Hi, schools and small labs keep asking us for a robot arm that people can safely stand next to. I'd like a six-axis desktop collaborative arm for the catalogue, with a wrist camera and a vacuum hand, so it sees and picks up small parts out of the box. Think 2,000 a year, mid-priced: cost counts, but it mustn't feel like a kit.

It should lift 0.5 kg at the pad in any pose, and pick off the bench with the pad pointing straight down anywhere from 150 to 300 mm from its turning centre, in front and to both sides. It should return to a spot within 0.1 mm and swing a quarter turn in two seconds. One person carries it, so 5 kg at most with camera and hand, on a footprint of 150 x 230 mm without plugs. The controller goes inside. It runs off a 24 V, 180 W adapter, and has Ethernet, two USB, VGA and user I/O. Indoor use, IP30. I don't want cables running along the arm for people to hook.

Somebody will shove the hand sideways with 100 N, and it has to survive that. We supply a two-channel stop button. When it's hit, the arm mustn't sag or drop its part. Anyone pinned must be able to get free even if the software has hung. At switch-on it must know its pose without moving. The tool face is ISO 9409-1-25-4-M4. Our bench plates send four M5 screws up on an 80 mm square, and have two 4 mm pins 80 mm apart on the front-to-back centreline, their midpoint 10 mm in front of the square's centre.

## Design

**Reach first, then torque**

The bench band sets the links. With the pad straight down on the bench, the wrist axis J5 sits 158 mm up: 45 mm to the flange and 113 mm of hand. I put the shoulder axis J2 at 180 mm, close to that height, so that little reach is spent on going down. An upper arm of 165 mm and a forearm of 177.5 mm, with the elbow J3 turning from 18° to 140°, bring J5 between 129 and 340 mm from J2. Allowing for the 22 mm drop and the wrist's 44.5 mm sideways offset, the pad covers 134 to 342 mm from the turning centre.

The worst lift is the arm stretched level. The payload then hangs 340 + 158 = 498 mm from J2 and asks 0.5 x 9.81 x 0.498 = 2.4 N m. The weight of the arm adds about 5.3, so J2 needs roughly 7.7 N m. The same sum at J3 gives 1.65 + 2.25 = 3.9 N m. The weights are estimates until parts exist.

The shove is harsher. With the arm upright, a push along J2's axis turns no joint, so the bearings take it all. The end of the hand is 131 mm beyond J5. With the arm upright it stands 548 mm above J1's bearing: 55 N m. J2 sees 47, J3 31, J4 24, J5 13 and J6 10 N m.

**Six joints from three sizes**

A return within 0.1 mm at 385 mm from shoulder to flange allows 0.9 arcminutes. A planetary gearhead with 10 arcminutes of play would wander 1.1 mm, so I use strain-wave sets at 100:1. At 70% efficiency a 38 mm frameless motor of 0.14 N m gives 9.8 N m at the output, and a 25 mm motor of 0.06 N m gives 4.2.

One joint size everywhere would be tidy. All small fails at once: 4.2 N m against 7.7 at J2. All large adds about 0.7 kg of bought gear, motor, brake and bearing to the outer four joints. That takes the arm past 5 kg and J2 to about 9.6 N m, before the heavier housings. So J1 and J2 are large. J5 and J6 are small. J3 and J4 put the small motor behind a bigger gear, and behind a crossed roller bearing good for 42 N m, because the small bearing's 17 would not survive 31. The large bearing holds 61.

Each joint is a stack of retainer, bearing housing, gear ring and cup-shaped motor housing, clamped by long screws round a turning output hub. The hubs are 303 stainless, the housings 6061. All are turned from bar or tube, which needs no tooling and keeps the bores round. Hard stops are hardened pins in arc grooves, met 2° past each range.

**Beside, not between**

A fork round the forearm would share the load, but it needs a second cheek and bearing, and its bridge would block the fold that picks close to the base. I set the links side by side instead. The forearm's side is at x = 49 mm and the upper arm's at 73, so they pass with 24 mm between them. The wrist hangs beside the forearm in the same way. The price is bending in the frames.

The load runs through five link frames and a base frame in die-cast A380, milled where they fit. Plastic skins carry no arm load. A load-bearing cast shell would be stiffer, but it would need lids to reach the electronics and a finish fit to be seen. The turret ring that holds J2 is 6.4 mm thick and swells to 9.5 behind its lower screws. The forearm ring goes from 4.4 to 7 behind J5's inner screws. I estimate 125 to 130 MPa there under the shove, against a yield of 160.

At 2,000 arms a year there are 26,000 mouldings, so 13 moulds are justified: twelve PC-ABS covers and a polycarbonate light ring. Cover walls are 2 mm, and link covers split in pairs along the frame's parting plane. Their screws enter from behind or below. The base plate is 8 mm 6061, laser-cut, with its holes made on the mill.

**Wires through the middle**

Every rotor shaft is hollow. Inside it a steel tube of 4 mm bore turns with the output and shields the cable from the fast shaft. Through J1 to J5 it takes a 2.6 mm bus and the camera's 1.1 mm shielded pair, 3.7 mm side by side. Both are gripped at mid-range, so J4 twists them only 170° each way. A cable outside the joints would be simpler to replace, but it is what the brief forbids.

All six joints use the same round 38 mm drive board, which reads a magnet ring on the rotor. A counter on a coin cell keeps the turns while power is off: 620 mAh / 25 µA is 24,800 hours, or 2.8 years. The zeros are taught once, against the stop pins.

Each of the stop button's two channels drops a pair of force-guided relays. One cuts the brake rail at once, the other the motor rail 0.1 s later, held in by a capacitor across its coil. The rails are separate, so a motor that runs on cannot hold a brake open. J1 to J5 have spring-applied brakes that slip at 12 N m (large) and 6 N m (the others), about 1.5 times what weight and payload ask of J2 and J3. A sunk hold-to-run button on the base opens all brakes with the motors dead and no software involved. The pump stays on the uncut rail and has a check valve.

The supply adds up to 5.5 A for motors, 0.65 for brakes, 0.6 for logic and about 0.45 for the computer, USB and lamps: 7.2 of 7.5 A.

**Putting it together**

Joints are built aside. J1 goes into the base frame with the shell and lamps. The boards are stacked on the base plate, and the frame is lowered onto it and screwed from below, so the boards come out later with the arm whole. Then, link by link outward, the frame goes on the hub, the next joint into its ring, then the board and cables. The turret's web is fluted and the forearm's ring slotted so that a straight driver reaches the foot screws. The covers then close, with loops in the button leads so they lift off again, and camera and hand go on last.

**Against the brief**

- 0.5 kg in any pose: J3 is to be load-tested. On estimated weights the joints carry it with the part's centre up to 60 mm beyond the pad, or about 50 once J6 has the brake asked for below. J3 is tightest, 3.9 of 4.2 N m at the pad. The pad pulls 314 mm² x 0.055 MPa = 17 N; its grip on parts held sideways is to be tested. A 0.5 kg part held so peels off once its centre is 17 x 10 / 4.9 = 35 mm out, so a 30 mm pad for heavy parts, good for 119, must come in the box for the same fitting; it isn't in the model yet.
- Bench band: met, 134 to 342 mm; J1 turns 150° each way.
- Small parts out of the box: not shown. The 20 mm pad seals only on a flat face wider than itself, so a smaller pad must be added for smaller parts, and picking by camera has to be tried.
- Return within 0.1 mm: to be tested.
- Quarter turn: 1.5 s at 60°/s plus short ramps. Even with 5 kg at 0.5 m, J1's 9.8 N m keeps these to 0.13 s more, so 1.6 of 2 s; met, to be timed.
- Mass: met at 4.45 kg, to be weighed.
- Footprint: met, 128 x 202 mm over the jack posts.
- Controller inside, ports, 24 V and 180 W: met. The motors share 5.5 A, so not all joints can peak together.
- IP30: running seams along the arm are 0.8 mm; probe test to come.
- Safe to stand next to: to be tested. J1 alone swings the stretched pad at 1.05 rad/s x 0.5 m = 0.5 m/s. Contact is sensed from motor current, and the contact forces must be measured.
- 100 N shove: not shown for the bearings. J1's is closest at 55 of 61 N m, a thin margin that leaves out the arm's own weight and the push's direct side load. The full load must be worked out, and a stronger bearing fitted if it passes the rating; frames and end stops to be tested.
- Cables: met along the arm. One short camera lead runs outside at the wrist. On straight plugs it would stand up in a loop of 64 mm for people to hook, so angled ones lay it flat, with nothing more than 12 mm above the wrist. A finger still fits under the 21 mm of lead between them, so a cover must bridge it from wrist to camera.
- Stop without sagging: not met yet, and to be tested. The brakes hold the static load 1.5 times over, but the arm can drop a little while they close, so a hardware delay in each stop channel keeps the motor rail on for 0.1 s; the brakes' closing must be timed against it. At J1's full speed the stretched pad can travel 0.5 x 0.1 = 0.05 m in that time. J6 has no brake, so an off-centre tool can swing; it must get the small joint's, in a wrist taller by that brake's 7 mm, at some cost to J3's margin. The wrist's covers, upper screw lug and cable ways have to be redrawn for it, because the raised drive board brings the bus against that lug. The camera's socket rises by the same 7 mm, so the camera has to follow, or its lead no longer lies flat. The pump keeps its supply through a stop; holding real parts is to be tested.
- Getting free: not met yet. Hit the stop, then hold the release button and support the arm. Unsupported, it falls on whoever is pinned, so the drive boards must short the dead motors' windings, without software, to let it sink slowly; the circuit has to be worked out with the new power bridge, and how slowly is to be measured. With no supply at all, the brakes slip at about 35 N sideways or, with a 0.5 kg part still held, (6 + 3.9) / 0.1775 = 56 N upward at the wrist of the stretched arm, plus the gears' friction and the shorted motors' drag.
- Pose at switch-on: met while the cell lasts; after a flat cell the zeros are taught again.
- Tool face and bench plate: met. Four screw wells break the wall of the tool face's recess, so the lands between them centre the tool.
- Cost: not costed. Nineteen moulds and dies are the large outlay.

My main worry is the drive board's power bridge. A first estimate puts it well above its 125 °C limit, so it must get transistors with lower losses or a heat path into the casting, still to be worked out, and it needs a heat test before release. Motor peaks of 17, 8 and 8 N m would exceed the gears' listed 16, 7.8 and 5, so the drive boards limit the current to those torques. J5's brake slips only at 6, as J6's will, so the gear maker must confirm that the smallest set takes this peak. A surge on the VGA lines would reach the computer, so they have suppressor diodes at their socket.

**Too hot, and free to fall**

The model that follows doesn't yet have J6's brake with its taller wrist, the shorting of the dead motors, a cooler power bridge, the cover over the camera's lead or the larger and smaller pads. All five hold up its release.

design.py (build123d, millimetres) builds the pieces and their assembly, and ends with product, the parts list, where each made piece names the folder of its shop programs. Its other words: bodies: what moves as one, the first standing still; joins: how the copies of a body hold; joints: a tree, each at 0 in the pose drawn; stops: copies that meet at the end of a range; couples: gears, screws, belts and cables; cables: drawn only; order: each copy with the way it comes from, and how far; show: about six seconds of the product at work; stands: false if it is held, hung or bolted down; mounted: what a wall, door or bench holds; carries: the load of its use; yearly: how many are made in a year; spec: the ratings, loads, sizes and flows of such a product; drives: what moves each axis; tools: tool points with their payload; unit: two parts of one bought reducer or screw. Part 1 of 4:

FILE: design.py
"""Six-axis desktop collaborative arm with wrist camera and vacuum hand."""

import math
from bisect import bisect
from collections import defaultdict
from itertools import accumulate
from types import SimpleNamespace as Sizes

from build123d import *


# ---------------------------------------------------------------- axes
J2_Z = 180
UPPER_ARM = 165
FOREARM = 177.5
J4_RISE = 12
J4_X = 20
J6_X = -44.5
FLANGE_DROP = 45
J3_Z = J2_Z + UPPER_ARM
J5_Z = J3_Z + J4_RISE
FLANGE_Z = J5_Z - FLANGE_DROP
FLANGE_T = 9

# ---------------------------------------------------------------- joints
# A joint's z runs backward from its output face; its sizes along z are depths behind that face.
# Reducers, motors and brakes have catalogue diameters; their lengths and holes are made to order
LARGE = Sizes(
    name="Large", motor="Large", d=60, bolts=54, screw=3, case_l=30, mount_l=35,  # case, and its eight screws
    cross_bore=25, cross_d=41, cross_w=8, rollers=32, cross_z=5.5, retainer_t=2, hub_d=29,  # output bearing, 61 N m static
    cord=1.5, gland_d=31.6, gland_w=2.2, relief_d=36, nose_d=47,  # its O-ring, squeezed 13 %
    stop_circle=54, stop_d=4, stop_l=20, stop_press=0.03, groove=5,  # end stop: a hardened pin, pressed in an undersize reamed hole
    pilot=10, link_circle=19, link_screw=3, link_count=6, dowel=3, dowel_l=20,  # output face
    disc_t=1.5, flex_pilot=10, flex_circle=18, flex_screw=3, flex_l=10, boss_d=25, boss_t=2.5, cup_d=43,  # flexspline
    shoulder_d=38, shoulder_t=2, spline_z=21, spline_w=6.5, spigot=47,  # circular spline
    shield_t=2, lip=1, seat_z=34, motor_d=44,  # motor housing
    shaft=10, ball_d=19, ball_w=5, ball_ring=12.9, lip_d=17, collar=12.5, flats=9,  # rotor shaft
    stator_d=38, stator_bore=24.6, stack=12, winding=3, rotor_bore=13,  # motor
    brake_d=39, brake_w=11, brake_circle=33, brake_l=16, rear_holes=2, lining_d=28, braked=True)
SMALL = Sizes(
    name="Small", motor="Small", d=40, bolts=35, screw=2, case_l=20, mount_l=25,
    cross_bore=20, cross_d=31, cross_w=5, rollers=25, cross_z=4, retainer_t=1.5, hub_d=23,  # 17 N m static; a push on the hand asks 13 at most of J5 and J6
    cord=1, gland_d=24.7, gland_w=1.5, relief_d=27, nose_d=30,
    stop_circle=35.5, stop_d=2.5, stop_l=16, stop_press=0.02, groove=3,
    pilot=8, link_circle=14.5, link_screw=2.5, link_count=4, dowel=2.5, dowel_l=14,
    disc_t=1, flex_pilot=7, flex_circle=13, flex_screw=3, flex_l=8, boss_d=19, boss_t=1.5, cup_d=28,  # three class 12.9 screws grip 11 N m
    shoulder_d=29, shoulder_t=1.5, spline_z=14.5, spline_w=4.5, spigot=31,
    shield_t=1.5, lip=0.5, seat_z=23, motor_d=30,
    shaft=8, ball_d=12, ball_w=3.5, ball_ring=9.9, lip_d=11, collar=9.5, flats=7.5,
    stator_d=25, stator_bore=15.6, stack=8, winding=2, rotor_bore=10,
    brake_d=26, brake_w=7, brake_circle=21, brake_l=10, rear_holes=4, lining_d=17, braked=True)
MEDIUM = Sizes(**vars(SMALL) | dict(  # J3 and J4: the small motor behind a larger gear and a bearing of 42 N m static
    name="Medium", d=50, bolts=44, case_l=25, mount_l=30, cross_d=36, cross_w=8, rollers=27, relief_d=31, nose_d=38,
    stop_circle=44, stop_d=3, stop_l=20, stop_press=0.03, groove=4, dowel_l=18, flex_l=10, boss_d=23, boss_t=2.5, cup_d=35,
    shoulder_d=33, spline_z=19.5, spigot=38, seat_z=28))
ROLL = Sizes(**vars(SMALL) | dict(braked=False))  # J6: the small joint without its brake

GAP = 0.5  # between what turns and what stands
SLIP = 0.02  # the clearance of a pilot, a dowel, or a bonded bearing ring
BOND = 0.04  # the clearance of other bonded seats
PRESS = 0.02  # of a plug in its socket
EDGE = 0.3  # lead-in chamfer
PILOT_L = 1.5
NOSE_L, NOSE_PLAY, RELIEF = 1.5, 0.3, 0.3  # of a retainer
SHIM, NIP = 0.2, 0.02  # a shim, chosen to the bearing's width, lifts the inner ring by the nip over the hub's end
WASHER_GAP = 0.5  # for the wave washer behind a rotor's rear bearing
SPIGOT_L = 1
DOWEL_OUT = 2.5
STOP_ANGLE, STOP_OUT, GROOVE_DEPTH, OVERRUN = -22.5, 2, 2.3, 2  # the stop pin meets its groove's end two degrees past the range
SEAL_D, SEAL_W = 9, 2  # the lip seal between wave generator and wire tube
TUBE_D, TUBE_WALL, TUBE_OUT, SHAFT_BORE = 5, 0.5, 0.2, 5.5
TUBE_LEAD, TUBE_LEAD_ANGLE = 0.7, 20  # the tube's ends are narrower than the seal's free lip
SHAFT_LEAD, SHAFT_LEAD_ANGLE = 0.4, 15  # behind the magnet's shoulder, for the rear bearing
MAGNET_D, MAGNET_BORE, MAGNET_W, MAGNET_SEAT, MAGNET_EDGE, SENSOR_R = 16, 7, 3, 2, 0.15, 10  # the angle sensor lies beside the ring
LEAD_HOLE, LEAD_GROOVE = 3.5, 4
BUS_D, PAIR_D, TOOL_LEAD_D = 2.6, 1.1, 1.6  # the bus, the camera's shielded pair beside it, and the five cores through J6
BUNDLE_D = BUS_D + PAIR_D
BUS_BEND, BUS_RISE, BUS_GRIP = 8.5, 6.7, 0.3  # the bus's arc over a drive board, and how much a grip squeezes a cable's sleeve
BUSH_SQUEEZE, BUSH_FLARE, BUSH_BORE, BUSH_LAND = 0.4, 6, 3.8, 1.5  # narrower than the wire tube, a bush keeps the cables off its edge
GROMMET_RIM, LEAD_GRIP, LEAD_BEND = 0.8, (3, 7), 5  # J6's grommet grips its lead between these heights over the board
CLIP_D, CLIP_W, CLIP_T, CLIP_REACH, CLIP_SCREW = 5.4, 6, 1.6, 5.4, 2.5
BOARD_D, BOARD_FLATS, BOARD_HOLE, BOARD_T, BOARD_CIRCLE, BOARD_POST = 38, 34, 5.2, 1, 21, 4
BUS_PLUG, MOTOR_PLUG, KEY_PLUG, BASE_PLUG = (16, 4.2, 5.5), (9, 4.2, 3.4), (6, 3.6, 3), (13.5, 4.2, 5.5)  # long, wide, high
RELEASE_PLUG, PAIR_PLUG = (7.5, 4.2, 5.5), (6.5, 4.2, 4)
BUS_PLUG_R, MOTOR_PLUG_R, KEY_PLUG_R = 14.6, 15.4, 15.4
CLEAR = {2: 2.2, 2.5: 2.7, 3: 3.2, 4: 4.3, 5: 5.3}
PITCH = {2: 0.4, 2.5: 0.45, 3: 0.5, 4: 0.7, 5: 0.8}

for j in (LARGE, MEDIUM, SMALL, ROLL):
    j.face_z = j.cross_z - j.retainer_t
    j.nose_z = j.cross_z + GAP + 0.1  # the retainer bears on the outer ring, and stands off the housing
    j.cross_end = j.cross_z + j.cross_w
    j.flex_z = j.cross_end + j.disc_t
    j.flex_end = j.flex_z + j.boss_t
    j.seal_z = j.spline_z + GAP
    j.shaft_z = j.seal_z + SEAL_W + 0.2
    j.spline_end = j.spline_z + j.spline_w
    j.shield_z = j.spline_end + SPIGOT_L
    j.ball_z = j.shield_z + j.lip
    j.step_z = j.shield_z + j.shield_t + 0.1
    j.stack_z = j.ball_z + j.ball_w
    j.stack_end = j.stack_z + j.stack
    j.wall_z = j.stack_end + j.winding + GAP
    j.rear_ball_z = j.wall_z - WASHER_GAP
    j.motor_end = j.wall_z + j.ball_w + j.lip
    j.lead_z = j.wall_z - LEAD_HOLE / 2 - 0.25
    j.post_z = j.motor_end + j.brake_w * j.braked
    j.magnet_z = j.post_z + GAP
    j.shaft_end = j.magnet_z + MAGNET_SEAT
    j.board_z = j.post_z + BOARD_POST


def joint(size, face, back, case_x, hub_x, **motion):
    """A joint in the arm: its output face, the way back into it, and how its case and hub are clocked. Its axis, its range from
    the straight upright arm, its angle as posed and its degrees a second; clock turns the stop pin by whole bolt holes."""
    return Sizes(size=size, case=Plane(face, case_x, back), hub=Plane(face, hub_x, back), **motion)


J1 = joint(LARGE, (0, 0, 113), (0, 0, -1), (0, 1, 0), (1, 0, 0), axis=(0, 0, 1), ends=(-150, 150), posed=0, speed=60, clock=270)
J2 = joint(LARGE, (58, 0, J2_Z), (-1, 0, 0), (0, 0, -1), (0, 0, -1), axis=(1, 0, 0), ends=(-60, 100), posed=0, speed=60, clock=270)
J3 = joint(MEDIUM, (50, 0, J3_Z), (1, 0, 0), (0, 0, -1), (0, 1, 0), axis=(1, 0, 0), ends=(18, 140), posed=90, speed=90, clock=180)
J4 = joint(MEDIUM, (J4_X, -75, J5_Z), (0, 1, 0), (-1, 0, 0), (1, 0, 0), axis=(0, -1, 0), ends=(-170, 170), posed=0, speed=120, clock=180)
J5 = joint(SMALL, (-15, -FOREARM, J5_Z), (1, 0, 0), (0, 1, 0), (0, 0, 1), axis=(1, 0, 0), ends=(-95, 135), posed=90, speed=120, clock=45)
J6 = joint(ROLL, (J6_X, -FOREARM, FLANGE_Z + FLANGE_T), (0, 0, 1), (1, 0, 0), (1, 0, 0), axis=(0, 0, -1), ends=(-170, 170), posed=0, speed=180, clock=0)

# ---------------------------------------------------------------- links
# A link is drawn in its parting plane. Each row of its skin is an arch that guides the loft:
# inner edge x, y; outer edge x, y; height; fullness (2 is an ellipse).
WALL = 2
COVER_DRAFT = 1  # bosses, wells and the open ends lean
CAST_DRAFT = 1.5
LIP_H, LIP_FROM, LIP_DRAFT, REBATE, REBATE_H = 1.2, 1.05, 7, 0.85, 1.4  # at the covers' seam, measured in from the skin
# A cover screw passes the floor of the rear cover's well and a lug of the frame, under and over the parting, into the front cover's boss.
BIG_SCREW = Sizes(d=2.9, l=19, pilot=2.3, clear=3.2, well=6.2, boss=5.8, floor=2, under=3, over=6.5, lug_d=8.5)
FINE_SCREW = Sizes(d=2.2, l=16, pilot=1.75, clear=2.5, well=4.8, boss=4.4, floor=1.5, under=2.5, over=5.5, lug_d=7)
WRIST_SCREW = Sizes(**vars(FINE_SCREW) | dict(l=13, over=1))  # its lugs are low, so that a driver passes them to the foot's screws
BOSS_SEAT, BOSS_PLAY = 1.5, 0.2  # the counterbore in a lug that locates its boss
DRIVER_D = 6.5  # the way that the turret's web leaves for each screw of its foot
WAY_D, WAY_FROM, WAY_TO = 5, 11, 19  # the slots that the forearm's ring leaves for two screws of its foot, from J5's axis
CROWN_LUG, BOSS_RELIEF, CORE_DRAFT = (15.5, 27.3), 0.8, 3  # the turret's top lug stands beside those ways; the ring is notched for its bosses
SADDLE_Y, SADDLE_T, SADDLE_PLAY = -61, 1.3, 0.2  # a rib in each elbow cover bears on J4's case
BUTTON_D, BUTTON_HOLE, BUTTON_L, BUTTON_WALL = 9, 7, 5, 1.5
CAMERA_PORT, CAMERA_FLATS, CAMERA_PLAY = 11, 10, 0.2

TURRET_SKIN = [
    (49, -70.2, -49, -70.2, 49, 2), (48, -61, -48, -59, 48, 2), (47, -52, -46, -35, 46, 2),
    (46.5, -44, -43, -7, 43, 2), (46.5, -40, -37, 20, 40, 2), (48, -38, -17, 37, 38, 2),
    (50, -37.5, 12, 37.5, 37.5, 2), (52.5, -37.5, 38, 37.5, 37.5, 2), (54.6, -37.5, 54.6, 37.5, 37.5, 2)]
UPPER_SKIN = [
    (55.4, 37.5, 55.4, -37.5, 37.5, 2), (59, 37.5, 68, -37.5, 37.5, 2), (63, 38.2, 86, -37.5, 37.5, 2),
    (67, 40.3, 108, -36, 37, 2), (70.5, 44, 120, -13, 36, 2.1), (72.6, 50, 121, 18, 33, 2.2), (73, 62, 120.5, 52, 30, 2.2),
    (73, 85, 120, 85, 28, 2.2), (73, 110, 120, 118, 28, 2.2), (72.7, 122, 120, 148, 29, 2.2),
    (70.5, 128.5, 119, 176, 30, 2.2), (67, 132, 109, 195, 31, 2.1), (63, 133.6, 86, 196, 31, 2),
    (59, 134, 68, 196, 31, 2), (55.4, 134, 55.4, 196, 31, 2)]
ELBOW_EDGES = [
    (54.6, -31, 54.6, 31), (53, -31, 42, 31), (51.5, -31, 20, 31), (50, -32, -8, 30), (49, -34, -18, 8),
    (49, -40, -16, -22), (49, -52, -12, -50), (49, -72, -9, -72), (49, -87.6, -9, -87.6)]
ELBOW_TOP = [(25, 1.8), (25, 1.8), (26, 1.9), (29, 2), (32, 2.1), (34, 2.2), (35, 2.2), (35, 2.2), (35, 2.2)]
ELBOW_BOTTOM = [(37, 2.2), (37, 2.2), (37, 2.2), (37, 2.2), (35, 2.1), (31, 2), (26, 1.9), (23, 1.8), (23, 1.8)]
FOREARM_SKIN = [
    (-29, 89.1, 29, 89.1, 29, 2), (-29, 76, 29, 74, 29, 2), (-28, 54, 28, 48, 28, 2),
    (-27.5, 37, 27.5, 20, 27.5, 2.1), (-27.5, 30, 27, -8, 27, 2.3), (-28, 28, 25, -26, 27, 2.4),
    (-29, 27, 5, -27, 27, 2.1), (-31, 27, -18, -27, 27, 2), (-32.6, 27, -32.6, -27, 27, 2)]
WRIST_SKIN = [
    (31.1, -27, 31.1, 27, 27, 2), (30, -27, 20, 27, 27, 2), (29, -27, -4, 27, 27, 2.1),
    (28, -27.5, -26, 26, 27.5, 2.3), (27.5, -28.5, -27.5, 4, 27.5, 2.1), (27.5, -31, -27.5, -20, 27.5, 2),
    (27.5, -35, -27.5, -32, 27.5, 2), (27.5, -40, -27.5, -40, 27.5, 2)]

# Frames. walls: the standing walls that hold foot and ring, each a plan and its outlines seen along x or y, as discs (middle, height,
# radius) and a tail (place, top, bottom). ears: (plan, height) of the blocks where the stop groove ends. web: the flat plates in the
# parting plane. ribs: (from, to, height). lugs: where the covers' screws pass. clips: (x, y, heading) where the bus is clamped on the
# web
RING_DEPTH, TURRET_RING_DEPTH = 7.5, 10
TURRET = Sizes(
    plane=Plane((0, 0, J2_Z), (1, 0, 0), (0, -1, 0)), foot=J1, ring=J2, screw=BIG_SCREW, foot_t=6, foot_screw=10, web_t=5.5, ring_depth=TURRET_RING_DEPTH,
    skin={1: TURRET_SKIN, -1: TURRET_SKIN}, buttons={},
    walls=[([(-24, -68), (31, -68), (31, -63), (24, -63), (24, -50), (25.2, -40), (25.2, 33), (17.6, 33),
             (17.6, 10), (14.5, -10), (14.5, -20), (17.6, -27),  # the ring swells behind J2's lower screws
             (17.6, -60.2), (-24, -60.2)],
            {"y": ([(0, 0, 22)], [(-4, 21, -21), (15, 32, -32), (33, 32, -32)]),
             "x": ([(0, 0, 30.5)], [(-70, 23, -23), (-24, 29, -29), (-2, 30, -30)])})],
    ears=[],
    web=[[(-17, -64), (-22, -64), (-40, -52), (-38, -42), (-18, -23), (21, -23), (21, -46), (-17, -46)],
         [(22, -64), (41, -60), (41, -50), (22, -40)]],
    ribs=[((-20, -62), (-20, -30), 8), ((13.5, -25), (20, -25), 16), ((13.5, -43), (20, -43), 12)],
    lugs=[(-36.5, -48), (37, -55), CROWN_LUG], clips=[(-5, -36, 115)], bush="Large")
UPPER = Sizes(
    plane=TURRET.plane, foot=J2, ring=J3, screw=BIG_SCREW, foot_t=6, foot_screw=10, web_t=3.4, ring_depth=RING_DEPTH,
    skin={1: UPPER_SKIN, -1: UPPER_SKIN}, buttons={},
    walls=[([(57, -23), (65, -23), (65, 16), (91, 29), (91, 136), (85, 146), (85, 192), (77, 192), (77, 141), (85.5, 129), (85.5, 33.5), (57, 20)],
            {"x": ([(0, 0, 22), (UPPER_ARM, 0, 25.5)], [(1, 21.5, -21.5), (40, 21.5, -21.5), (110, 20.5, -20.5), (160, 20.5, -20.5)])})],
    ears=[([(57, way * 14), (64, way * 14), (64, way * 31.5), (57, way * 31.5)], 7) for way in (1, -1)],
    web=[[(60, -17), (60, -21), (70, -32), (92, -32), (112, 4), (112, 132), (101, 148.5), (83, 148.5), (88, 133), (88, 33), (78, 27.5), (78, -17)],
         [(80, 181.5), (95, 182), (95, 189), (80, 189)]],
    ribs=[((110, 15), (110, 130), 16), ((110, 130), (100, 146.5), 16), ((100, 146.5), (83, 146.5), 13),
          ((88, 33), (110, 17), 17), ((88, 36), (110, 52), 16), ((110, 62), (88, 78), 16), ((88, 88), (110, 104), 16),
          ((110, 116), (88, 131), 16), ((89, 134), (100, 146), 17), ((64, -20), (78, -20), 12)],
    lugs=[(88, -28), (97, 57), (97, 110), (91.5, 186.5)], clips=[(91, 1, 5)], bush="Large")
ELBOW_SIDE = ([(0, -6, 15)], [(-50, 28, -15), (-42, 28, -15), (-36, 20, -16.5), (-26, 15, -19), (-12, 13, -21), (0, 9, -20.9), (15, 0.2, -6.4), (15.4, 0.1, -0.1)])
ELBOW = Sizes(
    plane=Plane.XY.offset(J3_Z + J4_RISE / 2), foot=J3, ring=J4, screw=FINE_SCREW, foot_t=7, foot_screw=12, web_t=4.5, ring_depth=RING_DEPTH,
    skin={side: [(*edge, *arch) for edge, arch in zip(ELBOW_EDGES, arches)] for side, arches in ((1, ELBOW_TOP), (-1, ELBOW_BOTTOM))},
    buttons={1: [(J4_X, -35, 33)]},
    walls=[([(36, -23.5), (36, -40.5), (-7, -40.5), (-7, -48), (41, -48), (44.3, -41), (44.3, -23.5)],
            {"x": ELBOW_SIDE, "y": ([(J4_X - 1, 6, 25)], [(-6.3, 0.1, -0.1), (-5.95, 6, -0.5), (30, 22, -15), (39, 20, -15.5), (44.3, 11.5, -9.8), (45, 11, -9)])}),
           ([(50.8, 17), (42.5, 17), (42.5, -17.5), (37, -23), (37, -27.5), (44.3, -27.5), (50.8, -21)],
            {"x": ELBOW_SIDE, "y": ([], [(35, 20, -22), (39, 20, -22), (44.3, 11.5, -22), (52, 11, -22)])})],
    ears=[([(44, 10), (50.8, 10), (50.8, 25.5), (44, 25.5)], 5)],
    web=[[(3, -46), (3, -32), (-6, -32), (-8.5, -40), (-5, -46)], [(47, 11), (47, 25), (40, 25), (35, 21), (41, 11)],
         [(44, -11), (38, -11), (38, -24)], [(40, -47), (45.6, -47), (45.6, -31), (49.5, -27), (49.5, -14), (40, -22)]],
    ribs=[], lugs=[(-6, -35.5), (38, 22)], clips=[], bush="Long gripping")
FORE = Sizes(
    plane=Plane((J4_X, -FOREARM, J5_Z)), foot=J4, ring=J5, screw=FINE_SCREW, foot_t=7, foot_screw=12, web_t=4.5, ring_depth=RING_DEPTH,
    skin={1: FOREARM_SKIN, -1: FOREARM_SKIN}, buttons={},
    walls=[([(17, 103.3), (-17, 103.3), (-17, 87), (-13.5, 26), (-13.5, -22), (-7.6, -22),
             (-7.6, -12), (-5, 0), (-5, 17), (-7.6, 21),  # the ring swells behind J5's inner screws
             (-7.6, 28), (-12, 87), (-12, 95), (17, 95)],
            {"x": ([(0, 0, 20.5)], [(3, 20, -20), (40, 17, -17), (105, 14, -14)]),
             "y": ([(2, 0, 14)], [(-18, 22, -22), (-6, 22, -22), (3, 13.5, -13.5)])}),
           ([(-26, 96), (-12, 96), (-12, 103.3), (-26, 103.3)],  # the block where the stop groove ends
            {"x": ([], [(90, 13, -13), (110, 13, -13)]), "y": ([(0, 0, 25.2)], [(-13, 1, -1), (0, 1, -1)])})],
    ears=[],
    web=[[(-14, 83), (-10, 17), (4, 20), (22, 36), (22, 80), (15, 100), (11.5, 100), (11.5, 83)],
         [(-11, 38), (-12, 54), (-21, 48), (-21, 42)]],
    ribs=[((13.3, 99), (13.3, 58), 7)], lugs=[(21, 78), (-20, 45), (20, 38)], clips=[(4, 52, -76)], bush="Long")
WRIST = Sizes(
    plane=Plane((J6_X, -FOREARM, J5_Z), (1, 0, 0), (0, -1, 0)), foot=J5, ring=J6, screw=WRIST_SCREW, foot_t=4, foot_screw=8, web_t=3.4, ring_depth=RING_DEPTH,
    skin={1: WRIST_SKIN, -1: WRIST_SKIN}, buttons={-1: [(-8, -2, 24.5), (8, -2, 24.5)]},
    walls=[([(30.3, 17), (25, 17), (25, -8), (15, -8), (11.5, -7.2), (-11.5, -7.2), (-15, -8), (-22, -8), (-22, -14),
             (15, -14), (19, -16), (22, -16),  # a haunch under the foot's seat slot carries the ring
             (24.5, -18), (30.3, -18)],
            {"x": ([(0, 0, 15)], [(-19, 22, -22), (-7, 22, -22), (3, 14.5, -14.5)]),
             "y": ([(0, 0, 20.5)], [(4, 19.5, -19.5), (22, 16, -16), (31, 16, -16)])})],
    ears=[([(24, -13), (30.3, -13), (30.3, -6), (24, -6)], 19.5)],
    web=[[(-16, -12), (-16.5, 0), (-24, 0), (-24, -6), (-20, -12)], [(27, 11), (27, 17), (23, 21), (19, 17), (23, 11)]],
    ribs=[], lugs=[(-20.5, 0), (21.5, 19)], clips=[], bush="Short")
RIB_T = 3.4
SEAT_PLAY = 3  # round a joint's case

# ---------------------------------------------------------------- base
# Rows of the shell: height, radius of the front, then reach and fullness of the back
BASE_SKIN = [
    (0.5, 64, 136, 8), (20, 63.5, 135.5, 8), (42, 61, 134.5, 8), (56, 58, 134, 7), (66, 55.5, 132, 5),
    (70, 54.5, 122, 3.2), (71, 54, 88, 2.2), (73, 53.5, 60, 2), (82, 52, 52.5, 2), (93, 50.5, 50.5, 2), (105, 49, 49, 2)]
BASE_TOP = BASE_SKIN[-1][0]
RING_D, RING_H, RING_BORE = 99, 4, 70
LAMP_D, LAMP_BORE, LAMP_T, LAMP_CIRCLE, LAMPS, LAMP_SPLIT = 93, 64, 1, 87, 8, 1
NECK_D = 72
POST_CIRCLE, POST_D = 80, 7
PLATE_T, PLATE_R, PLATE_BACK, PLATE_CORNER = 8, 60, 132, 28
TABLE_SQUARE, TABLE_BACK, TABLE_PINS = 80, 10, [(0, -40), (0, 40)]
STOOL_TOP_R, STOOL_R, STOOL_WALL, STOOL_ROOF, STOOL_FOOT_R, STOOL_FOOT_T, STOOL_ARCH = 44.5, 47.5, 3.5, 5.5, 58, 6.5, (30, 66)
STOOL_BOLT_R, STOOL_BOLT_ANGLE, STOOL_DOWEL = 53, 25, 3
STOOL_WELL, STOOL_WELL_L = 8, 4.5  # in the plate's underside
LAMP_LEAD = (0, 34.5)
RELEASE_AT, RELEASE_SEAT, RELEASE_WELL, RELEASE_L = (0, 106), 66.5, 14, 9  # the brake release button lies sunk in the top of the hump
STOCK = 0.6  # left on castings where they are milled
PANEL_W, PANEL_TOP, PANEL_T, PANEL_Y, PANEL_FLANGE = 78, 54, 1.2, 131.7, 15
PANEL_CORNER, PANEL_HOLE = 3, 3.6  # its screw holes let it be set to the sockets
PORT_PLAY, PORT_OUT = 0.6, 1.3  # round a socket's body, and how far that reaches into the panel
PANEL_SCREWS = [(-25, 122), (25, 122)]
CARD_W, CARD_FRONT, CARD_BACK, CARD_T, CARD_POSTS = 84, 55, 131.5, 1.6, (6, 18)
CARD_HOLES = [(x, y) for y in (60, 104) for x in (-37.5, 37.5)]
POWER_Z = PLATE_T + CARD_POSTS[0]
CONTROL_Z = POWER_Z + CARD_T + CARD_POSTS[1]
# Sockets at the panel: x, the board under it, body (wide, deep, high), and either its mouth (wide, high, corner radius), where the whole body
# passes the panel, or, on the D-subs of IEC 60807-3, the nose (wide, high, long, corner radius), the cut-out's width and the jack posts' distance
PORTS = {
    "Ethernet socket": Sizes(x=-27, z=CONTROL_Z, body=(16.1, 20, 13.5), mouth=(11.9, 8.4, 0.3), posts=0),
    "USB socket": Sizes(x=-7.5, z=CONTROL_Z, body=(14.5, 15.7, 16.2), mouth=(12.5, 13.5, 0.3), posts=0),
    "VGA socket": Sizes(x=20, z=CONTROL_Z, body=(30.8, 9, 12.5), nose=(16.3, 7.9, 6, 2.6), cut=20.5, posts=25),
    "Supply socket": Sizes(x=-30, z=POWER_Z, body=(10, 11.7, 10), mouth=(5.6, 5.6, 2.7), posts=0),
    "Stop socket": Sizes(x=-14, z=POWER_Z, body=(15.4, 7.9, 7.3), mouth=(13, 4.5, 0.3), posts=0),
    "IO socket": Sizes(x=17, z=POWER_Z, body=(39.1, 9, 12.5), nose=(24.7, 7.9, 6, 2.6), cut=28.8, posts=33.3)}
# Holes in the boards for the sockets' pegs and lugs: x from the socket's middle (to both sides), y, width and length
PEGS = {
    "Ethernet socket": [(5.7, 122.1, 3.25, 3.25), (7.75, 119, 1.6, 1.6)], "USB socket": [(6.6, 122.6, 2.3, 2.3), (6.6, 116.95, 2.3, 2.3)],
    "VGA socket": [(12.5, 126.3, 3.2, 3.2)], "IO socket": [(16.65, 126.3, 3.2, 3.2)],
    "Supply socket": [(0, 121, 3, 1), (0, 127, 2.3, 1), (0, 130, 1.6, 1.6), (4.5, 128, 1, 2.5)]}
D_SIDE, D_CUT_H, D_CUT_CORNER, D_POST_SLOT = 80, 11.4, 3.4, 3.6
JACK_POST = Sizes(d=2.85, pitch=0.635, flats=4.75, length=4.8, stud=5, depth=4.5)  # 4-40 UNC
COMPUTER, COMPUTER_AT, SINK = (50, 36, 4.5), (-12, 82), (40, 30, 14)
CELL_D, CELL_T, CELL_AT = 24.5, 5, (27.3, 84)  # IEC CR2450
HOLDER_D, HOLDER_FLOOR, CLAW_W, CLAW_BARB = 27, 2, 6, 0.4
ARM_PLUG, LAMP_PLUG, LINK_PLUG, BUTTON_PLUG, CAMERA_LINK = (-10, 58.5), (10, 58.5), (27, 58.5), (-24, 58.5), (0.7, 58.5)

# ---------------------------------------------------------------- wrist end, camera and hand
TOOL_D, TOOL_CIRCLE, TOOL_RECESS, TOOL_RECESS_L, TOOL_PIN = 31.5, 25, 16, 4, 4  # ISO 9409-1-25-4-M4
TOOL_WELL, TOOL_FLOOR = 4.8, 2.3  # the heads of its own screws lie below the recess
TOOL_COLLAR_D, TOOL_COLLAR_L = 38.4, 4  # it has J6's stop groove
TOOL_SOCKET_D, TOOL_SOCKET_LIP, TOOL_SPIGOT, PIN_PRESS = 7, 0.5, 3.5, 0.03
TOOL_KEY_W, TOOL_KEY_L, TOOL_BOOT_L = 2, 3, 4  # the socket's keyway, and the boot that is moulded on its lead
TOOL_PLUG_D, TOOL_PLUG_HEAD, HAND_LEAD_ANGLE, PUMP_PLUG, PUMP_PLUG_Z = 8, (11, 5), 225, (8, 4, 8), 18
WRIST_RING_D, WRIST_RING_BORE, WRIST_RING_DROP, WRIST_RING_CIRCLE = 50, 40, 4.5, 45
WRIST_RING_ANGLES, WRIST_RING_WELL = (90, 240, 300), 4.2
BRACKET_T, BRACKET_D, BRACKET_BORE, BRACKET_W, BRACKET_RISE, BRACKET_CORNER = 3, 53, 37, 42, 42, 5
BRACKET_Z = FLANGE_Z + FLANGE_T - WRIST_RING_DROP - BRACKET_T
CAMERA_OFFSET, CAMERA_W, CAMERA_DEPTH, CAMERA_Z, CAMERA_L, CAMERA_CORNER = 53, 44, 41, 293, 91, 10
BARREL_D, BARREL_L, LENS_D = 38, 6.5, 32
CAMERA_GROOVES, CAMERA_GROOVE_Z, CAMERA_GROOVE_PITCH, CAMERA_GROOVE = 6, 13, 6, 0.8
CAMERA_PLUG_X = -4
CAMERA_LEAD_RISE, CAMERA_LEAD_BOOT = 6.5, 16  # the lead lies flat at this height over the camera, between angled plugs of this reach
CAMERA_LEAD_ANGLE = math.degrees(math.atan2(CAMERA_OFFSET, -CAMERA_PLUG_X))  # from the camera's plug to the wrist's
CAMERA_SCREWS, CAMERA_THREAD_L = (19, 35), 8.5  # above the bracket's underside
HAND_D, HAND_TOP, HAND_Z, HAND_CORNER = 61, 312.5, 226, 18
HAND_PLATE_D, HAND_PLATE_T, HAND_BOSS_D, HAND_BOSS, PILLAR_CIRCLE, PILLAR_L = 56, 6, 35, 2, 40, 60
MANIFOLD_D, MANIFOLD_T, STEM_D, STEM_PITCH, STEM_Z, AIR_D = 48, 4, 10, 0.75, 220, 2.5
MANIFOLD_Z = FLANGE_Z - HAND_BOSS - HAND_PLATE_T - PILLAR_L
PUMP_D, PUMP_L, PUMP_CIRCLE, NIPPLE_D, NIPPLE_L, EXHAUST_Z = 28, 52, 23, 5, 5, 10
PUMP_THREAD_L, NIPPLE_SEAT, NIPPLE_CORD, NIPPLE_GLAND, NIPPLE_GLAND_L = 9.5, 5.1, 1.5, 8.8, 1.15  # its O-ring is squeezed 23 %
FITTING_L, PAD_D, PAD_Z = 10, 20, 199
PAD_BARB, PAD_THREAD, PAD_THREAD_L, STEM_HOLE = 6.2, 5, 6, 10.3


# ================================================================ sketches and lofts
LOW = (Align.CENTER, Align.CENTER, Align.MIN)


def slope(degrees):
    return math.tan(math.radians(degrees))


def circle_of(d, count, start=0):
    """Places on a bolt circle."""
    return [(d / 2 * math.cos(a), d / 2 * math.sin(a)) for a in (math.radians(start + 360 * k / count) for k in range(count))]


def case_places(j):
    return circle_of(j.bolts, 4)


def mount_places(j):
    return circle_of(j.bolts, 4, 45)


def link_places(j):
    return circle_of(j.link_circle, j.link_count, 180 / j.link_count)


def dowel_place(j):
    return circle_of(j.flex_circle, j.link_count)[:1]


def flex_places(j):
    return circle_of(j.flex_circle, j.link_count)[1:]


def stop_place(j):
    return circle_of(j.stop_circle, 1, STOP_ANGLE)


def groove_places(at):
    """Start, middle and end of a joint's stop groove, in its hub's plane."""
    j = at.size
    pin = at.hub.to_local_coords(at.case.from_local_coords(circle_of(j.stop_circle, 1, STOP_ANGLE + at.clock)[0]))
    low, high = sorted(math.degrees(math.atan2(pin.Y, pin.X)) - (end - at.posed) * at.hub.z_dir.dot(Vector(at.axis)) for end in at.ends)
    past = OVERRUN - math.degrees((j.groove - j.stop_d) / j.stop_circle)
    return [circle_of(j.stop_circle, 1, angle)[0] for angle in (low - past, (low + high) / 2, high + past)]


def stop_groove(at):
    """The groove in a link's foot in which the joint's stop pin runs."""
    with BuildPart() as groove:
        with BuildSketch():
            SlotArc(Edge.make_three_point_arc(*groove_places(at)), at.size.groove)
        extrude(amount=-GROOVE_DEPTH)
    return groove.part


def turned(*corners):
    """The half section of a turned piece from its corners (diameter, z) or (diameter, z, chamfer)."""
    points = []
    for k, (d, z, *edge) in enumerate(corners):
        here = Vector(d / 2, z)
        sides = [Vector(c[0] / 2, c[1]) for c in (corners[k - 1], corners[(k + 1) % len(corners)])]
        points += [here + (side - here).normalized() * edge[0] for side in sides] if edge else [here]
    return Plane.XZ * Face(Wire.make_polygon(points))


def ring(bore, d, z0, z1, edge=0):
    """The half section of a plain ring."""
    return turned(*[(*c, edge) if edge else c for c in ((bore, z0), (d, z0), (d, z1), (bore, z1))])


def holes(places, d, z0=-100, z1=100):
    """Cuts holes along z in the piece being built."""
    with Locations(*[(x, y, min(z0, z1)) for x, y in places]):
        Cylinder(d / 2, abs(z1 - z0), align=LOW, mode=Mode.SUBTRACT)


def tapered(places, d, z0, z1, draft, mode=Mode.ADD):
    """Bosses or pins along z, d across at z0; a positive draft widens them toward z1."""
    ends = [d / 2, d / 2 + abs(z1 - z0) * slope(draft)]
    with Locations(*[(x, y, min(z0, z1)) for x, y in places]):
        Cone(*ends[::1 if z1 > z0 else -1], abs(z1 - z0), align=LOW, mode=mode)


def faired(rows, count, travel):
    """Rows at even steps along the smooth curve (a cubic B-spline) that the given rows guide."""
    spans = len(rows) - 3
    knots = [0] * 3 + list(range(spans + 1)) + [spans] * 3

    def row_at(t):
        k = min(int(t), spans - 1)
        near = list(rows[k:k + 4])
        for level in (1, 2, 3):
            for i in range(3, level - 1, -1):
                share = (t - knots[k + i]) / (knots[k + i + 4 - level] - knots[k + i])
                near[i] = [a + share * (b - a) for a, b in zip(near[i - 1], near[i])]
        return near[3]

    fine = [row_at(spans * k / 2000) for k in range(2001)]
    run = [0, *accumulate(travel(a, b) for a, b in zip(fine, fine[1:]))]
    return [fine[bisect(run, run[-1] * k / (count - 1)) - 1] for k in range(count - 1)] + [fine[-1]]


def arch(start, end, rise, fullness, steps=6, lean=0.02):
    """Half a superellipse from start to end; its ends lean in for draft."""
    middle, across = (start + end) / 2, (start - end) / 2
    quarter = [(math.cos(t) ** (2 / fullness), math.sin(t) ** (2 / fullness)) for t in (k * math.pi / 400 for k in range(200))] + [(0, 1)]
    fine = [middle + across * a + rise * b for a, b in quarter + [(-a, b) for a, b in quarter[-2::-1]]]
    run = [0, *accumulate((b - a).length for a, b in zip(fine, fine[1:]))]
    step = run[-1] / (2 * steps)
    spots = [(bisect(run, k * step) - 1, k * step) for k in range(1, 2 * steps)]
    points = [start, *(fine[i] + (fine[i + 1] - fine[i]) * ((s - run[i]) / (run[i + 1] - run[i])) for i, s in spots), end]
    ways = [(rise.normalized() * way - across.normalized() * lean).normalized() * step for way in (1, -1)]
    return Edge.make_spline(points, ways, parameters=list(range(2 * steps + 1)), scale=False)


def inset(rows, wall):
    """The rows of the room inside a skin; it runs a little past both open ends."""
    out = []
    for k, row in enumerate(rows):
        before, after = rows[max(k - 1, 0)], rows[min(k + 1, len(rows) - 1)]
        across, edges = Vector(row[2] - row[0], row[3] - row[1]).normalized(), []
        for i, inward in ((0, across), (2, -across)):
            along = Vector(after[i] - before[i], after[i + 1] - before[i + 1]).normalized()
            normal = (inward - along * inward.dot(along)).normalized()
            if k in (0, len(rows) - 1):
                normal = inward + along * (0.25 if k else -0.25)
            edges += [row[i] + wall * normal.X, row[i + 1] + wall * normal.Y]
        out.append((*edges, row[4] - wall, row[5]))
    return out


def loft_rows(rows):
    return faired(rows, 3 * len(rows), lambda a, b: math.dist(a[:2], b[:2]) + math.dist(a[2:4], b[2:4]))


def skin(rows, wall=0):
    """Half a link, or the room inside its wall, standing on the parting plane and reaching just below it."""
    rows, sunk, sections = loft_rows(rows), LIP_H + 0.1 if wall else 0.5, []
    for k, (x0, y0, x1, y1, height, fullness) in enumerate(inset(rows, wall)):
        start, end, rise = Vector(x0, y0, -sunk), Vector(x1, y1, -sunk), Vector(0, 0, height + sunk)
        if k in (0, len(rows) - 1) and not wall:  # the open ends lean in for draft
            normal, neighbour = (end - start).cross(rise).normalized(), Vector(rows[k - 1 if k else 1][2:4])
            rise += normal * math.copysign(rise.Z * slope(COVER_DRAFT), normal.dot(neighbour - end))
        sections.append(Wire([arch(start, end, rise, fullness), Edge.make_line(end, start)]))
    return Solid.make_loft(sections)


def base_skin(wall=0):
    """The base: round in front, drawn out behind into the controller's hump."""
    sections = []
    for z, r, back, fullness in faired(BASE_SKIN, 40, lambda a, b: math.hypot(b[0] - a[0], (b[2] - a[2]) / 2)):
        right, left = Vector(r - wall, 0, z - wall), Vector(wall - r, 0, z - wall)
        sections.append(Wire([arch(right, left, Vector(0, back - wall), fullness, 14, 0), arch(left, right, Vector(0, wall - r), 2, 6, 0)]))
    return Solid.make_loft(sections)


# ================================================================ moulded covers
def ceiling(room, x, y, reach):
    """The lowest height of a room's roof within reach of a place."""
    return min(max(p.Z for p, _ in room.find_intersection_points(Axis((x + a, y + b, 0), (0, 0, 1)))) for a, b in circle_of(2 * reach, 4, 45))


def cover_body(link, side):
    """A cover before it is hollowed. Side 1 faces the front or the top; side -1 has the wells for the screws."""
    s = link.screw
    with BuildPart() as body:
        add(skin(link.skin[side]))
        split(bisect_by=Plane.XY)
        if side < 0:
            tapered(link.lugs, s.well, s.under + s.floor, 60, COVER_DRAFT, Mode.SUBTRACT)
            holes(link.lugs, s.clear, s.under - 0.5, 60)
        for x, y, seat in link.buttons.get(side, []):
            tapered([(x, y)], BUTTON_D + 0.6, seat, 60, 2, Mode.SUBTRACT)
            holes([(x, y)], BUTTON_HOLE, seat - 2, 60)
    return body.part


def saddle(side):
    """The rib with which an elbow cover bears on J4's case."""
    axis_z, high = side * J4_RISE / 2, 35
    root = SADDLE_T / 2 + high * slope(COVER_DRAFT / 2)
    with BuildPart() as rib:
        with BuildSketch(Plane.YZ.offset(J4_X)):
            with Locations((SADDLE_Y, max(axis_z, 0) + 2.5)):
                Polygon((-SADDLE_T / 2, 0), (SADDLE_T / 2, 0), (root, high), (-root, high), align=None)
        extrude(amount=35, both=True)
        with Locations(Plane((J4_X, SADDLE_Y, axis_z), z_dir=(0, 1, 0))):
            Cylinder((J4.size.d + SADDLE_PLAY) / 2, 5, mode=Mode.SUBTRACT)
    return rib.part


def cover_lips(link):
    """The lips under both edges of a front or top cover, before it is hollowed; they stop short of its open ends."""
    rows = loft_rows(link.skin[1])

    def strip(edge, wall, z, short):
        rails = [Edge.make_spline([Vector(*row[edge], z) for row in inset(rows, at)[1:-1]]) for at in (wall, WALL + 0.7)]
        outer, inner = (rail.trim(short / rail.length, 1 - short / rail.length) for rail in rails)
        return Wire([outer, Edge.make_line(outer @ 1, inner @ 1), inner, Edge.make_line(inner @ 0, outer @ 0)])

    lean = LIP_H * slope(LIP_DRAFT)
    with BuildPart() as lips:
        for edge in (slice(0, 2), slice(2, 4)):
            add(Solid.make_loft([strip(edge, LIP_FROM, 0, 0.1), strip(edge, LIP_FROM + lean, -LIP_H, 0.1 + lean)], ruled=True))
        if link is WRIST:  # they leave room for the camera's socket
            tapered([(0, WRIST_SKIN[0][3])], CAMERA_PORT + 2, 1, -2, LIP_DRAFT, Mode.SUBTRACT)
    return lips.part


def cover_room(link, side):
    """What is hollowed out of a cover: the room, less the bosses, and their pilot holes."""
    s, inside = link.screw, skin(link.skin[side], WALL)
    with BuildPart() as room:
        if side < 0:  # the rebate for the other cover's lips
            add(skin(link.skin[side], REBATE))
            split(bisect_by=Plane.XY.offset(REBATE_H), keep=Keep.BOTTOM)
        add(inside)
        if link is ELBOW:
            add(saddle(side), mode=Mode.SUBTRACT)
        tapered(link.lugs, *((s.boss, s.over) if side > 0 else (s.well + 2.6, s.under)), 60, COVER_DRAFT, Mode.SUBTRACT)
        for x, y in link.lugs if side > 0 else []:
            tapered([(x, y)], s.pilot, s.over - 1, ceiling(inside, x, y, s.pilot / 2), -0.6)
        for x, y, seat in link.buttons.get(side, []):
            tapered([(x, y)], BUTTON_D + 3, seat - BUTTON_WALL, 60, 2, Mode.SUBTRACT)
        if link is WRIST:  # half of the hole for the camera's socket
            with BuildSketch(Plane.XZ.offset(-25.5)):
                Circle(CAMERA_PORT / 2)
                Rectangle(CAMERA_PORT + 1, CAMERA_FLATS, mode=Mode.INTERSECT)
            extrude(amount=3, both=True)
    return room.part


def cover(link, side):
    with BuildPart() as piece:
        add(cover_body(link, side))
        if side > 0:
            add(cover_lips(link))
        add(cover_room(link, side), mode=Mode.SUBTRACT)
        if side < 0:
            mirror(about=Plane.XY, mode=Mode.REPLACE)
    return piece.part


def make_turret_front_cover():
    return cover(TURRET, 1)


def make_turret_rear_cover():
    return cover(TURRET, -1)


def make_upper_arm_front_cover():
    return cover(UPPER, 1)


def make_upper_arm_rear_cover():
    return cover(UPPER, -1)


def make_elbow_top_cover():
    return cover(ELBOW, 1)


def make_elbow_bottom_cover():
    return cover(ELBOW, -1)


def make_forearm_top_cover():
    return cover(FORE, 1)


def make_forearm_bottom_cover():
    return cover(FORE, -1)


def make_wrist_front_cover():
    return cover(WRIST, 1)


def make_wrist_rear_cover():
    return cover(WRIST, -1)


def post_places():
    return circle_of(POST_CIRCLE, 4, 45)


def base_shell_body():
    with BuildPart() as body:
        add(base_skin())
        tapered([(0, 0)], NECK_D, BASE_TOP - WALL - 0.5, BASE_TOP + 1, 2, Mode.SUBTRACT)
        holes(post_places(), CLEAR[3], BASE_TOP - WALL - 0.5, BASE_TOP + 1)
        tapered([RELEASE_AT], RELEASE_WELL, RELEASE_SEAT, BASE_TOP, 5, Mode.SUBTRACT)
        holes([RELEASE_AT], BUTTON_HOLE, RELEASE_SEAT - 2, BASE_TOP)
    return body.part


def base_shell_room():
    with BuildPart() as room:
        add(base_skin(WALL))
        tapered([RELEASE_AT], RELEASE_WELL + 2 * BUTTON_WALL, RELEASE_SEAT - BUTTON_WALL, BASE_TOP, 5, Mode.SUBTRACT)
        with BuildSketch(Plane.XZ.offset(-PANEL_Y + 12)) as notch:  # for the connector panel
            with Locations((0, -3)):
                Trapezoid(PANEL_W + 4, PANEL_TOP + 3.7, 88.7, align=(Align.CENTER, Align.MIN))
            fillet(notch.vertices().group_by(Axis.Y)[-1], 3)
        extrude(amount=-22)
    return room.part


def make_base_shell():
    with BuildPart() as shell:
        add(base_shell_body())
        add(base_shell_room(), mode=Mode.SUBTRACT)
    return shell.part


def make_light_ring():
    lid, inner = RING_H - 1.4, RING_D - 2 * WALL
    with BuildPart() as piece:
        revolve(turned((RING_BORE, lid), (inner - 0.2, lid), (inner, 0), (RING_D, 0), (RING_D - 0.2, RING_H, 0.3), (RING_BORE + 0.1, RING_H)), Axis.Z)
        tapered(post_places(), 6, LAMP_T, lid + 0.1, 2)
        holes(post_places(), CLEAR[3])
    return piece.part


def hand_outline(wall):
    """The half section of the hand's cup, or of the room in it."""
    height = HAND_TOP - HAND_Z
    with BuildSketch(Plane.XZ) as section:
        Polygon((0, wall), (HAND_D / 2 - wall - height * slope(0.7), wall), (HAND_D / 2 - wall, height), (0, height), align=None)
        fillet(section.vertices().group_by(Axis.Y)[0].sort_by(Axis.X)[-1], HAND_CORNER - wall)
    return section.sketch


def make_hand_cover():
    with BuildPart() as cup:
        revolve(hand_outline(0), Axis.Z)
        revolve(hand_outline(WALL), Axis.Z, mode=Mode.SUBTRACT)
        holes([(0, 0)], STEM_HOLE)
    return cup.part


# ================================================================ die-cast frames
def in_link(link, plane):
    """A joint's plane in the coordinates of a link."""
    return Plane(link.plane.location.inverse() * plane.location)


def drafted(plan, height):
    """A plan drawn up and down from the parting plane, with draft both ways."""
    prism = Solid.extrude(plan, (0, 0, height))
    top = prism.draft([face for face in prism.faces() if abs(face.normal_at().Z) < 0.5], Plane.XY, CAST_DRAFT)
    return top + top.mirror(Plane.XY)


def rounded(corners, radius):
    plan = Face(Wire.make_polygon(corners))
    return plan.fillet_2d(radius, plan.vertices())


def standing_wall(plan, views):
    """A drafted wall, trimmed to its outlines."""
    with BuildPart() as wall:
        add(drafted(rounded(plan, 1.5), 33))
        for axis, (discs, tail) in views.items():
            with BuildSketch(Plane.YZ if axis == "x" else Plane.XZ):
                Polygon(*[(at, bottom) for at, _, bottom in tail], *[(at, top) for at, top, _ in tail[::-1]], align=None)
                for at, height, radius in discs:
                    with Locations((at, height)):
                        Circle(radius)
            extrude(amount=200, both=True, mode=Mode.INTERSECT)
    return wall.part

def frame_casting(link):
    """A link's frame as it leaves the die: foot, ring, ears, web, ribs and lugs, with stock on the faces that fit."""
    s = link.screw
    with BuildPart() as frame:
        for corners in link.web:
            add(drafted(rounded(corners, 1), link.web_t / 2))
        if link is TURRET:  # flutes in the web let the foot's screws ride in on a straight driver
            with Locations(in_link(link, link.foot.hub)):
                holes(link_places(link.foot.size), DRIVER_D, -100, -2 * link.foot_t)
        for plan, views in link.walls:
            add(standing_wall(plan, views))
        if link is TURRET:
            for end, boss in ((s.over + BOSS_SEAT, s.lug_d - 1), (-s.under, s.well + 2.6)):
                tapered([CROWN_LUG], boss + BOSS_RELIEF, end, math.copysign(30, end), CORE_DRAFT, Mode.SUBTRACT)
        for plan, height in link.ears:
            add(drafted(rounded(plan, 1.5), height))
        for start, end, height in link.ribs:
            add(drafted(rib_plan(start, end), height))
        for end in (s.over + BOSS_SEAT, -s.under):
            tapered(link.lugs, s.lug_d, 0, end, -CAST_DRAFT)
        add(ring_core(link, link.ring_depth + 2), mode=Mode.SUBTRACT)
    return frame.part


def rib_plan(start, end):
    along = Vector(end) - Vector(start)
    side = Vector(-along.Y, along.X).normalized() * RIB_T / 2
    a, b = Vector(start) - along.normalized() * 1.2, Vector(end) + along.normalized() * 1.2
    return rounded([a - side, b - side, b + side, a + side], 0.8)


def ring_core(link, length):
    """The slide's tapered plug, which cores the ring from its front."""
    j, plane = link.ring.size, in_link(link, link.ring.case)
    tip = j.motor_d / 2 - 0.8
    return Solid.make_cone(tip + length * slope(2), tip, length, plane.offset(j.seat_z + link.ring_depth - length))


def seat_slot(link):
    """The cut that flattens the foot under its screws' heads: ends, cutter size, and floor."""
    j, plane = link.foot.size, in_link(link, link.foot.hub)
    cutter = 8 if j is LARGE else 6
    reach = max(x for x, _ in link_places(j)) + j.link_screw * 0.9 + 0.2
    drop = max(y for _, y in link_places(j)) + j.link_screw * 0.9 + 0.8
    return [plane.from_local_coords((x, 0, -link.foot_t - cutter / 2)) for x in (-reach, reach)], cutter, plane.origin.Z - drop


def screw_ways(link):
    """The ends of the slots, on the ring's seat, through which the foot's screws ride in on a straight driver."""
    return [[(WAY_FROM, y), (WAY_TO, y)] for x, y in link_places(link.foot.size) if link is FORE and x < 0]


def clip_places(link):
    return [Pos(x, y, link.web_t / 2) * Rot(0, 0, heading) for x, y, heading in link.clips]


def clip_screws(link):
    return [tuple((place * Pos(0, -CLIP_REACH)).position)[:2] for place in clip_places(link)]


def frame(link):
    foot, ring_size, s = link.foot.size, link.ring.size, link.screw
    (start, end), cutter, floor = seat_slot(link)
    groove = stop_groove(link.foot)
    with BuildPart() as piece:
        add(frame_casting(link))
        holes(link.lugs, s.clear)
        holes(link.lugs, s.boss + BOSS_PLAY, s.over, s.over + BOSS_SEAT)
        if link.clips:
            holes(clip_screws(link), CLIP_SCREW)
        with BuildSketch(Plane.XY.offset(floor)):
            SlotCenterPoint((((start + end) / 2).X, ((start + end) / 2).Y), (end.X, end.Y), cutter)
        extrude(amount=60, mode=Mode.SUBTRACT)
        with Locations(in_link(link, link.foot.hub)):  # the foot: face, stop groove, pilot bore, screw and dowel holes
            Box(70, 70, 3, align=LOW, mode=Mode.SUBTRACT)
            add(groove, mode=Mode.SUBTRACT)
            behind = -link.foot_t - 1
            holes([(0, 0)], foot.pilot, behind, 1)
            tapered([(0, 0)], foot.pilot, -EDGE, 1, 45, Mode.SUBTRACT)
            holes(link_places(foot), CLEAR[foot.link_screw], behind, 1)
            holes(dowel_place(foot), foot.dowel + SLIP, behind, 1)
        with Locations(in_link(link, link.ring.case)):  # the ring: seat, bore and threads
            seat = ring_size.seat_z
            holes([(0, 0)], ring_size.d + SEAT_PLAY, seat - 3, seat)
            holes([(0, 0)], ring_size.motor_d, seat - 1, seat + link.ring_depth)
            tapered([(0, 0)], ring_size.motor_d, seat + 0.5, seat - 1, 45, Mode.SUBTRACT)
            holes(mount_places(ring_size), ring_size.screw, seat - 1, seat + link.ring_depth)
        for start, end in screw_ways(link):
            with BuildSketch(in_link(link, link.ring.case).offset(seat - 3)):
                SlotCenterPoint((Vector(start) + Vector(end)) / 2, end, WAY_D)
            extrude(amount=link.ring_depth + 3, mode=Mode.SUBTRACT)
    return piece.part


def make_turret_frame():
    return frame(TURRET)


def make_upper_arm_frame():
    return frame(UPPER)


def make_elbow_frame():
    return frame(ELBOW)


def make_forearm_frame():
    return frame(FORE)


def make_wrist_frame():
    return frame(WRIST)


STOOL_SEAT = J1.case.origin.Z - LARGE.seat_z
STOOL_BOLTS = [(x * STOOL_BOLT_R * math.cos(math.radians(STOOL_BOLT_ANGLE)), y * STOOL_BOLT_R * math.sin(math.radians(STOOL_BOLT_ANGLE))) for x in (-1, 1) for y in (-1, 1)]
STOOL_DOWELS = circle_of(2 * STOOL_BOLT_R, 2)
POST_THREAD = 9


def base_frame_body():
    foot = PLATE_T + STOOL_FOOT_T
    with BuildPart() as body:
        with BuildSketch(Plane.XZ) as section:
            Polygon((0, PLATE_T - STOCK), (STOOL_FOOT_R, PLATE_T - STOCK), (STOOL_FOOT_R - 0.3, foot), (STOOL_R, foot), (STOOL_TOP_R, STOOL_SEAT + STOCK), (0, STOOL_SEAT + STOCK), align=None)
            fillet([v for v in section.vertices() if v.X > 1 and v.Y > PLATE_T], 1.2)
        revolve(axis=Axis.Z)
        tapered(post_places(), POST_D - 1, BASE_TOP - WALL, STOOL_SEAT, 2)
    return body.part


def base_frame_room():
    roof, (arch_w, arch_top) = STOOL_SEAT - STOOL_ROOF, STOOL_ARCH
    with BuildPart() as room:
        with BuildSketch(Plane.XZ) as section:
            Polygon((0, 2), (STOOL_R - STOOL_WALL + 0.3, 2), (STOOL_TOP_R - STOOL_WALL + 0.2, roof), (0, roof), align=None)
            fillet(section.vertices().group_by(Axis.Y)[-1].sort_by(Axis.X)[-1], 2)
        revolve(axis=Axis.Z)
        tapered([(0, 0)], LARGE.motor_d - 1, roof - 1, STOOL_SEAT + 2, -2)
        with BuildSketch(Plane.XZ) as arches:
            with Locations((0, 3)):
                Trapezoid(2 * arch_w, arch_top - 3, 85, align=(Align.CENTER, Align.MIN))
            fillet(arches.vertices().group_by(Axis.Y)[-1], 12)
        extrude(amount=STOOL_FOOT_R + 2, both=True)
    return room.part


def make_base_frame():
    top = BASE_TOP - WALL
    with BuildPart() as stool:
        add(base_frame_body())
        add(base_frame_room(), mode=Mode.SUBTRACT)
        split(bisect_by=Plane.XY.offset(PLATE_T))
        holes([(0, 0)], LARGE.d + SEAT_PLAY, STOOL_SEAT, top)
        holes([(0, 0)], LARGE.motor_d, STOOL_SEAT - 8, top)
        tapered([(0, 0)], LARGE.motor_d, STOOL_SEAT - 0.5, STOOL_SEAT + 1, 45, Mode.SUBTRACT)
        holes(mount_places(LARGE), LARGE.screw, STOOL_SEAT - 8, top)
        holes(post_places(), 3, top - POST_THREAD, top)
        holes(post_places(), 2.5, top - POST_THREAD - 1.5, top)
        holes(STOOL_BOLTS, 4)
        holes(STOOL_DOWELS, STOOL_DOWEL + SLIP)
    return stool.part


# ================================================================ pieces of a joint
def output_hub(j):
    """Its front pilot centres the next link, its rear one the flexspline."""
    bore, shoulder, rear = TUBE_D + BOND, j.cross_z - SHIM, j.flex_pilot - SLIP
    with BuildPart() as hub:
        revolve(turned((bore, -PILOT_L, EDGE), (j.pilot - SLIP, -PILOT_L, EDGE), (j.pilot - SLIP, 0), (j.hub_d, 0, EDGE), (j.hub_d, shoulder),
                       (j.cross_bore - SLIP, shoulder), (j.cross_bore - SLIP, j.cross_end, EDGE), (rear, j.cross_end), (rear, j.flex_end, EDGE),
                       (bore, j.flex_end, EDGE)), Axis.Z)
        holes(link_places(j), j.link_screw)
        holes(flex_places(j), j.flex_screw)
        holes(dowel_place(j), j.dowel)
    return hub.part


def retainer_section(j):
    """From the back: the step that clamps the outer ring, the relief over the inner ring, the O-ring's gland and its lip."""
    relief, lip, bore = j.cross_z - RELIEF, j.cross_z - j.gland_w, j.hub_d + NOSE_PLAY
    return [(j.cross_d + 0.1, j.cross_z + GAP, 0.2), (j.cross_d + 0.1, j.cross_z), (j.relief_d, j.cross_z), (j.relief_d, relief), (j.gland_d, relief, 0.1),
            (j.gland_d, lip), (bore, lip), (bore, j.face_z - NOSE_L, EDGE)]


def retainer(j):
    with BuildPart() as piece:
        revolve(turned(*retainer_section(j), (j.nose_d, j.face_z - NOSE_L, EDGE), (j.nose_d, j.face_z), (j.d, j.face_z, EDGE), (j.d, j.cross_z + GAP, 0.2)), Axis.Z)
        holes(case_places(j) + mount_places(j), CLEAR[j.screw])
        holes(stop_place(j), j.stop_d + SLIP)
    return piece.part


def wrist_ring_places():
    return [circle_of(WRIST_RING_CIRCLE, 1, angle)[0] for angle in WRIST_RING_ANGLES]


def make_wrist_ring():
    """J6's retainer, with a rim that carries the camera's bracket."""
    j = ROLL
    with BuildPart() as piece:
        revolve(turned(*retainer_section(j), (WRIST_RING_BORE, j.face_z - NOSE_L), (WRIST_RING_BORE, -WRIST_RING_DROP, EDGE),
                       (WRIST_RING_D, -WRIST_RING_DROP, EDGE), (WRIST_RING_D, j.cross_z + GAP, EDGE)), Axis.Z)
        holes(case_places(j) + mount_places(j), CLEAR[j.screw])
        holes(case_places(j) + mount_places(j), WRIST_RING_WELL, 0, j.face_z)
        holes(wrist_ring_places(), 2.5)
        holes(stop_place(j), j.stop_d + SLIP)
    return piece.part


def bearing_housing(j):
    front, shoulder, bore = j.nose_z, j.cross_end + j.shoulder_t, j.cross_d + SLIP
    with BuildPart() as housing:
        revolve(turned((bore, front, EDGE), (j.d, front, EDGE), (j.d, j.spline_z, EDGE), (j.spigot, j.spline_z, EDGE),
                       (j.spigot, shoulder), (j.shoulder_d, shoulder), (j.shoulder_d, j.cross_end), (bore, j.cross_end)), Axis.Z)
        holes(case_places(j) + mount_places(j), CLEAR[j.screw])
        holes(stop_place(j), j.stop_d - j.stop_press)
    return housing.part


def clamp_disc(j):
    with BuildPart() as disc:
        with BuildSketch():
            Circle(j.hub_d / 2)
            Circle((j.flex_pilot + 0.2) / 2, mode=Mode.SUBTRACT)
            with Locations(*flex_places(j)):
                Circle(CLEAR[j.flex_screw] / 2, mode=Mode.SUBTRACT)
            with Locations(*dowel_place(j)):
                Circle(CLEAR[j.dowel] / 2, mode=Mode.SUBTRACT)
        extrude(amount=j.disc_t)
    return disc.part


def motor_shield(j):
    back, hub = j.shield_z + j.shield_t, j.stator_bore - 0.6
    with BuildPart() as shield:
        revolve(turned((j.lip_d, j.shield_z), (j.spigot - SLIP, j.shield_z, EDGE), (j.spigot - SLIP, back, EDGE), (hub, back),
                       (hub, j.stack_z, EDGE), (j.ball_d, j.stack_z, EDGE), (j.ball_d, j.ball_z), (j.lip_d, j.ball_z)), Axis.Z)
    return shield.part
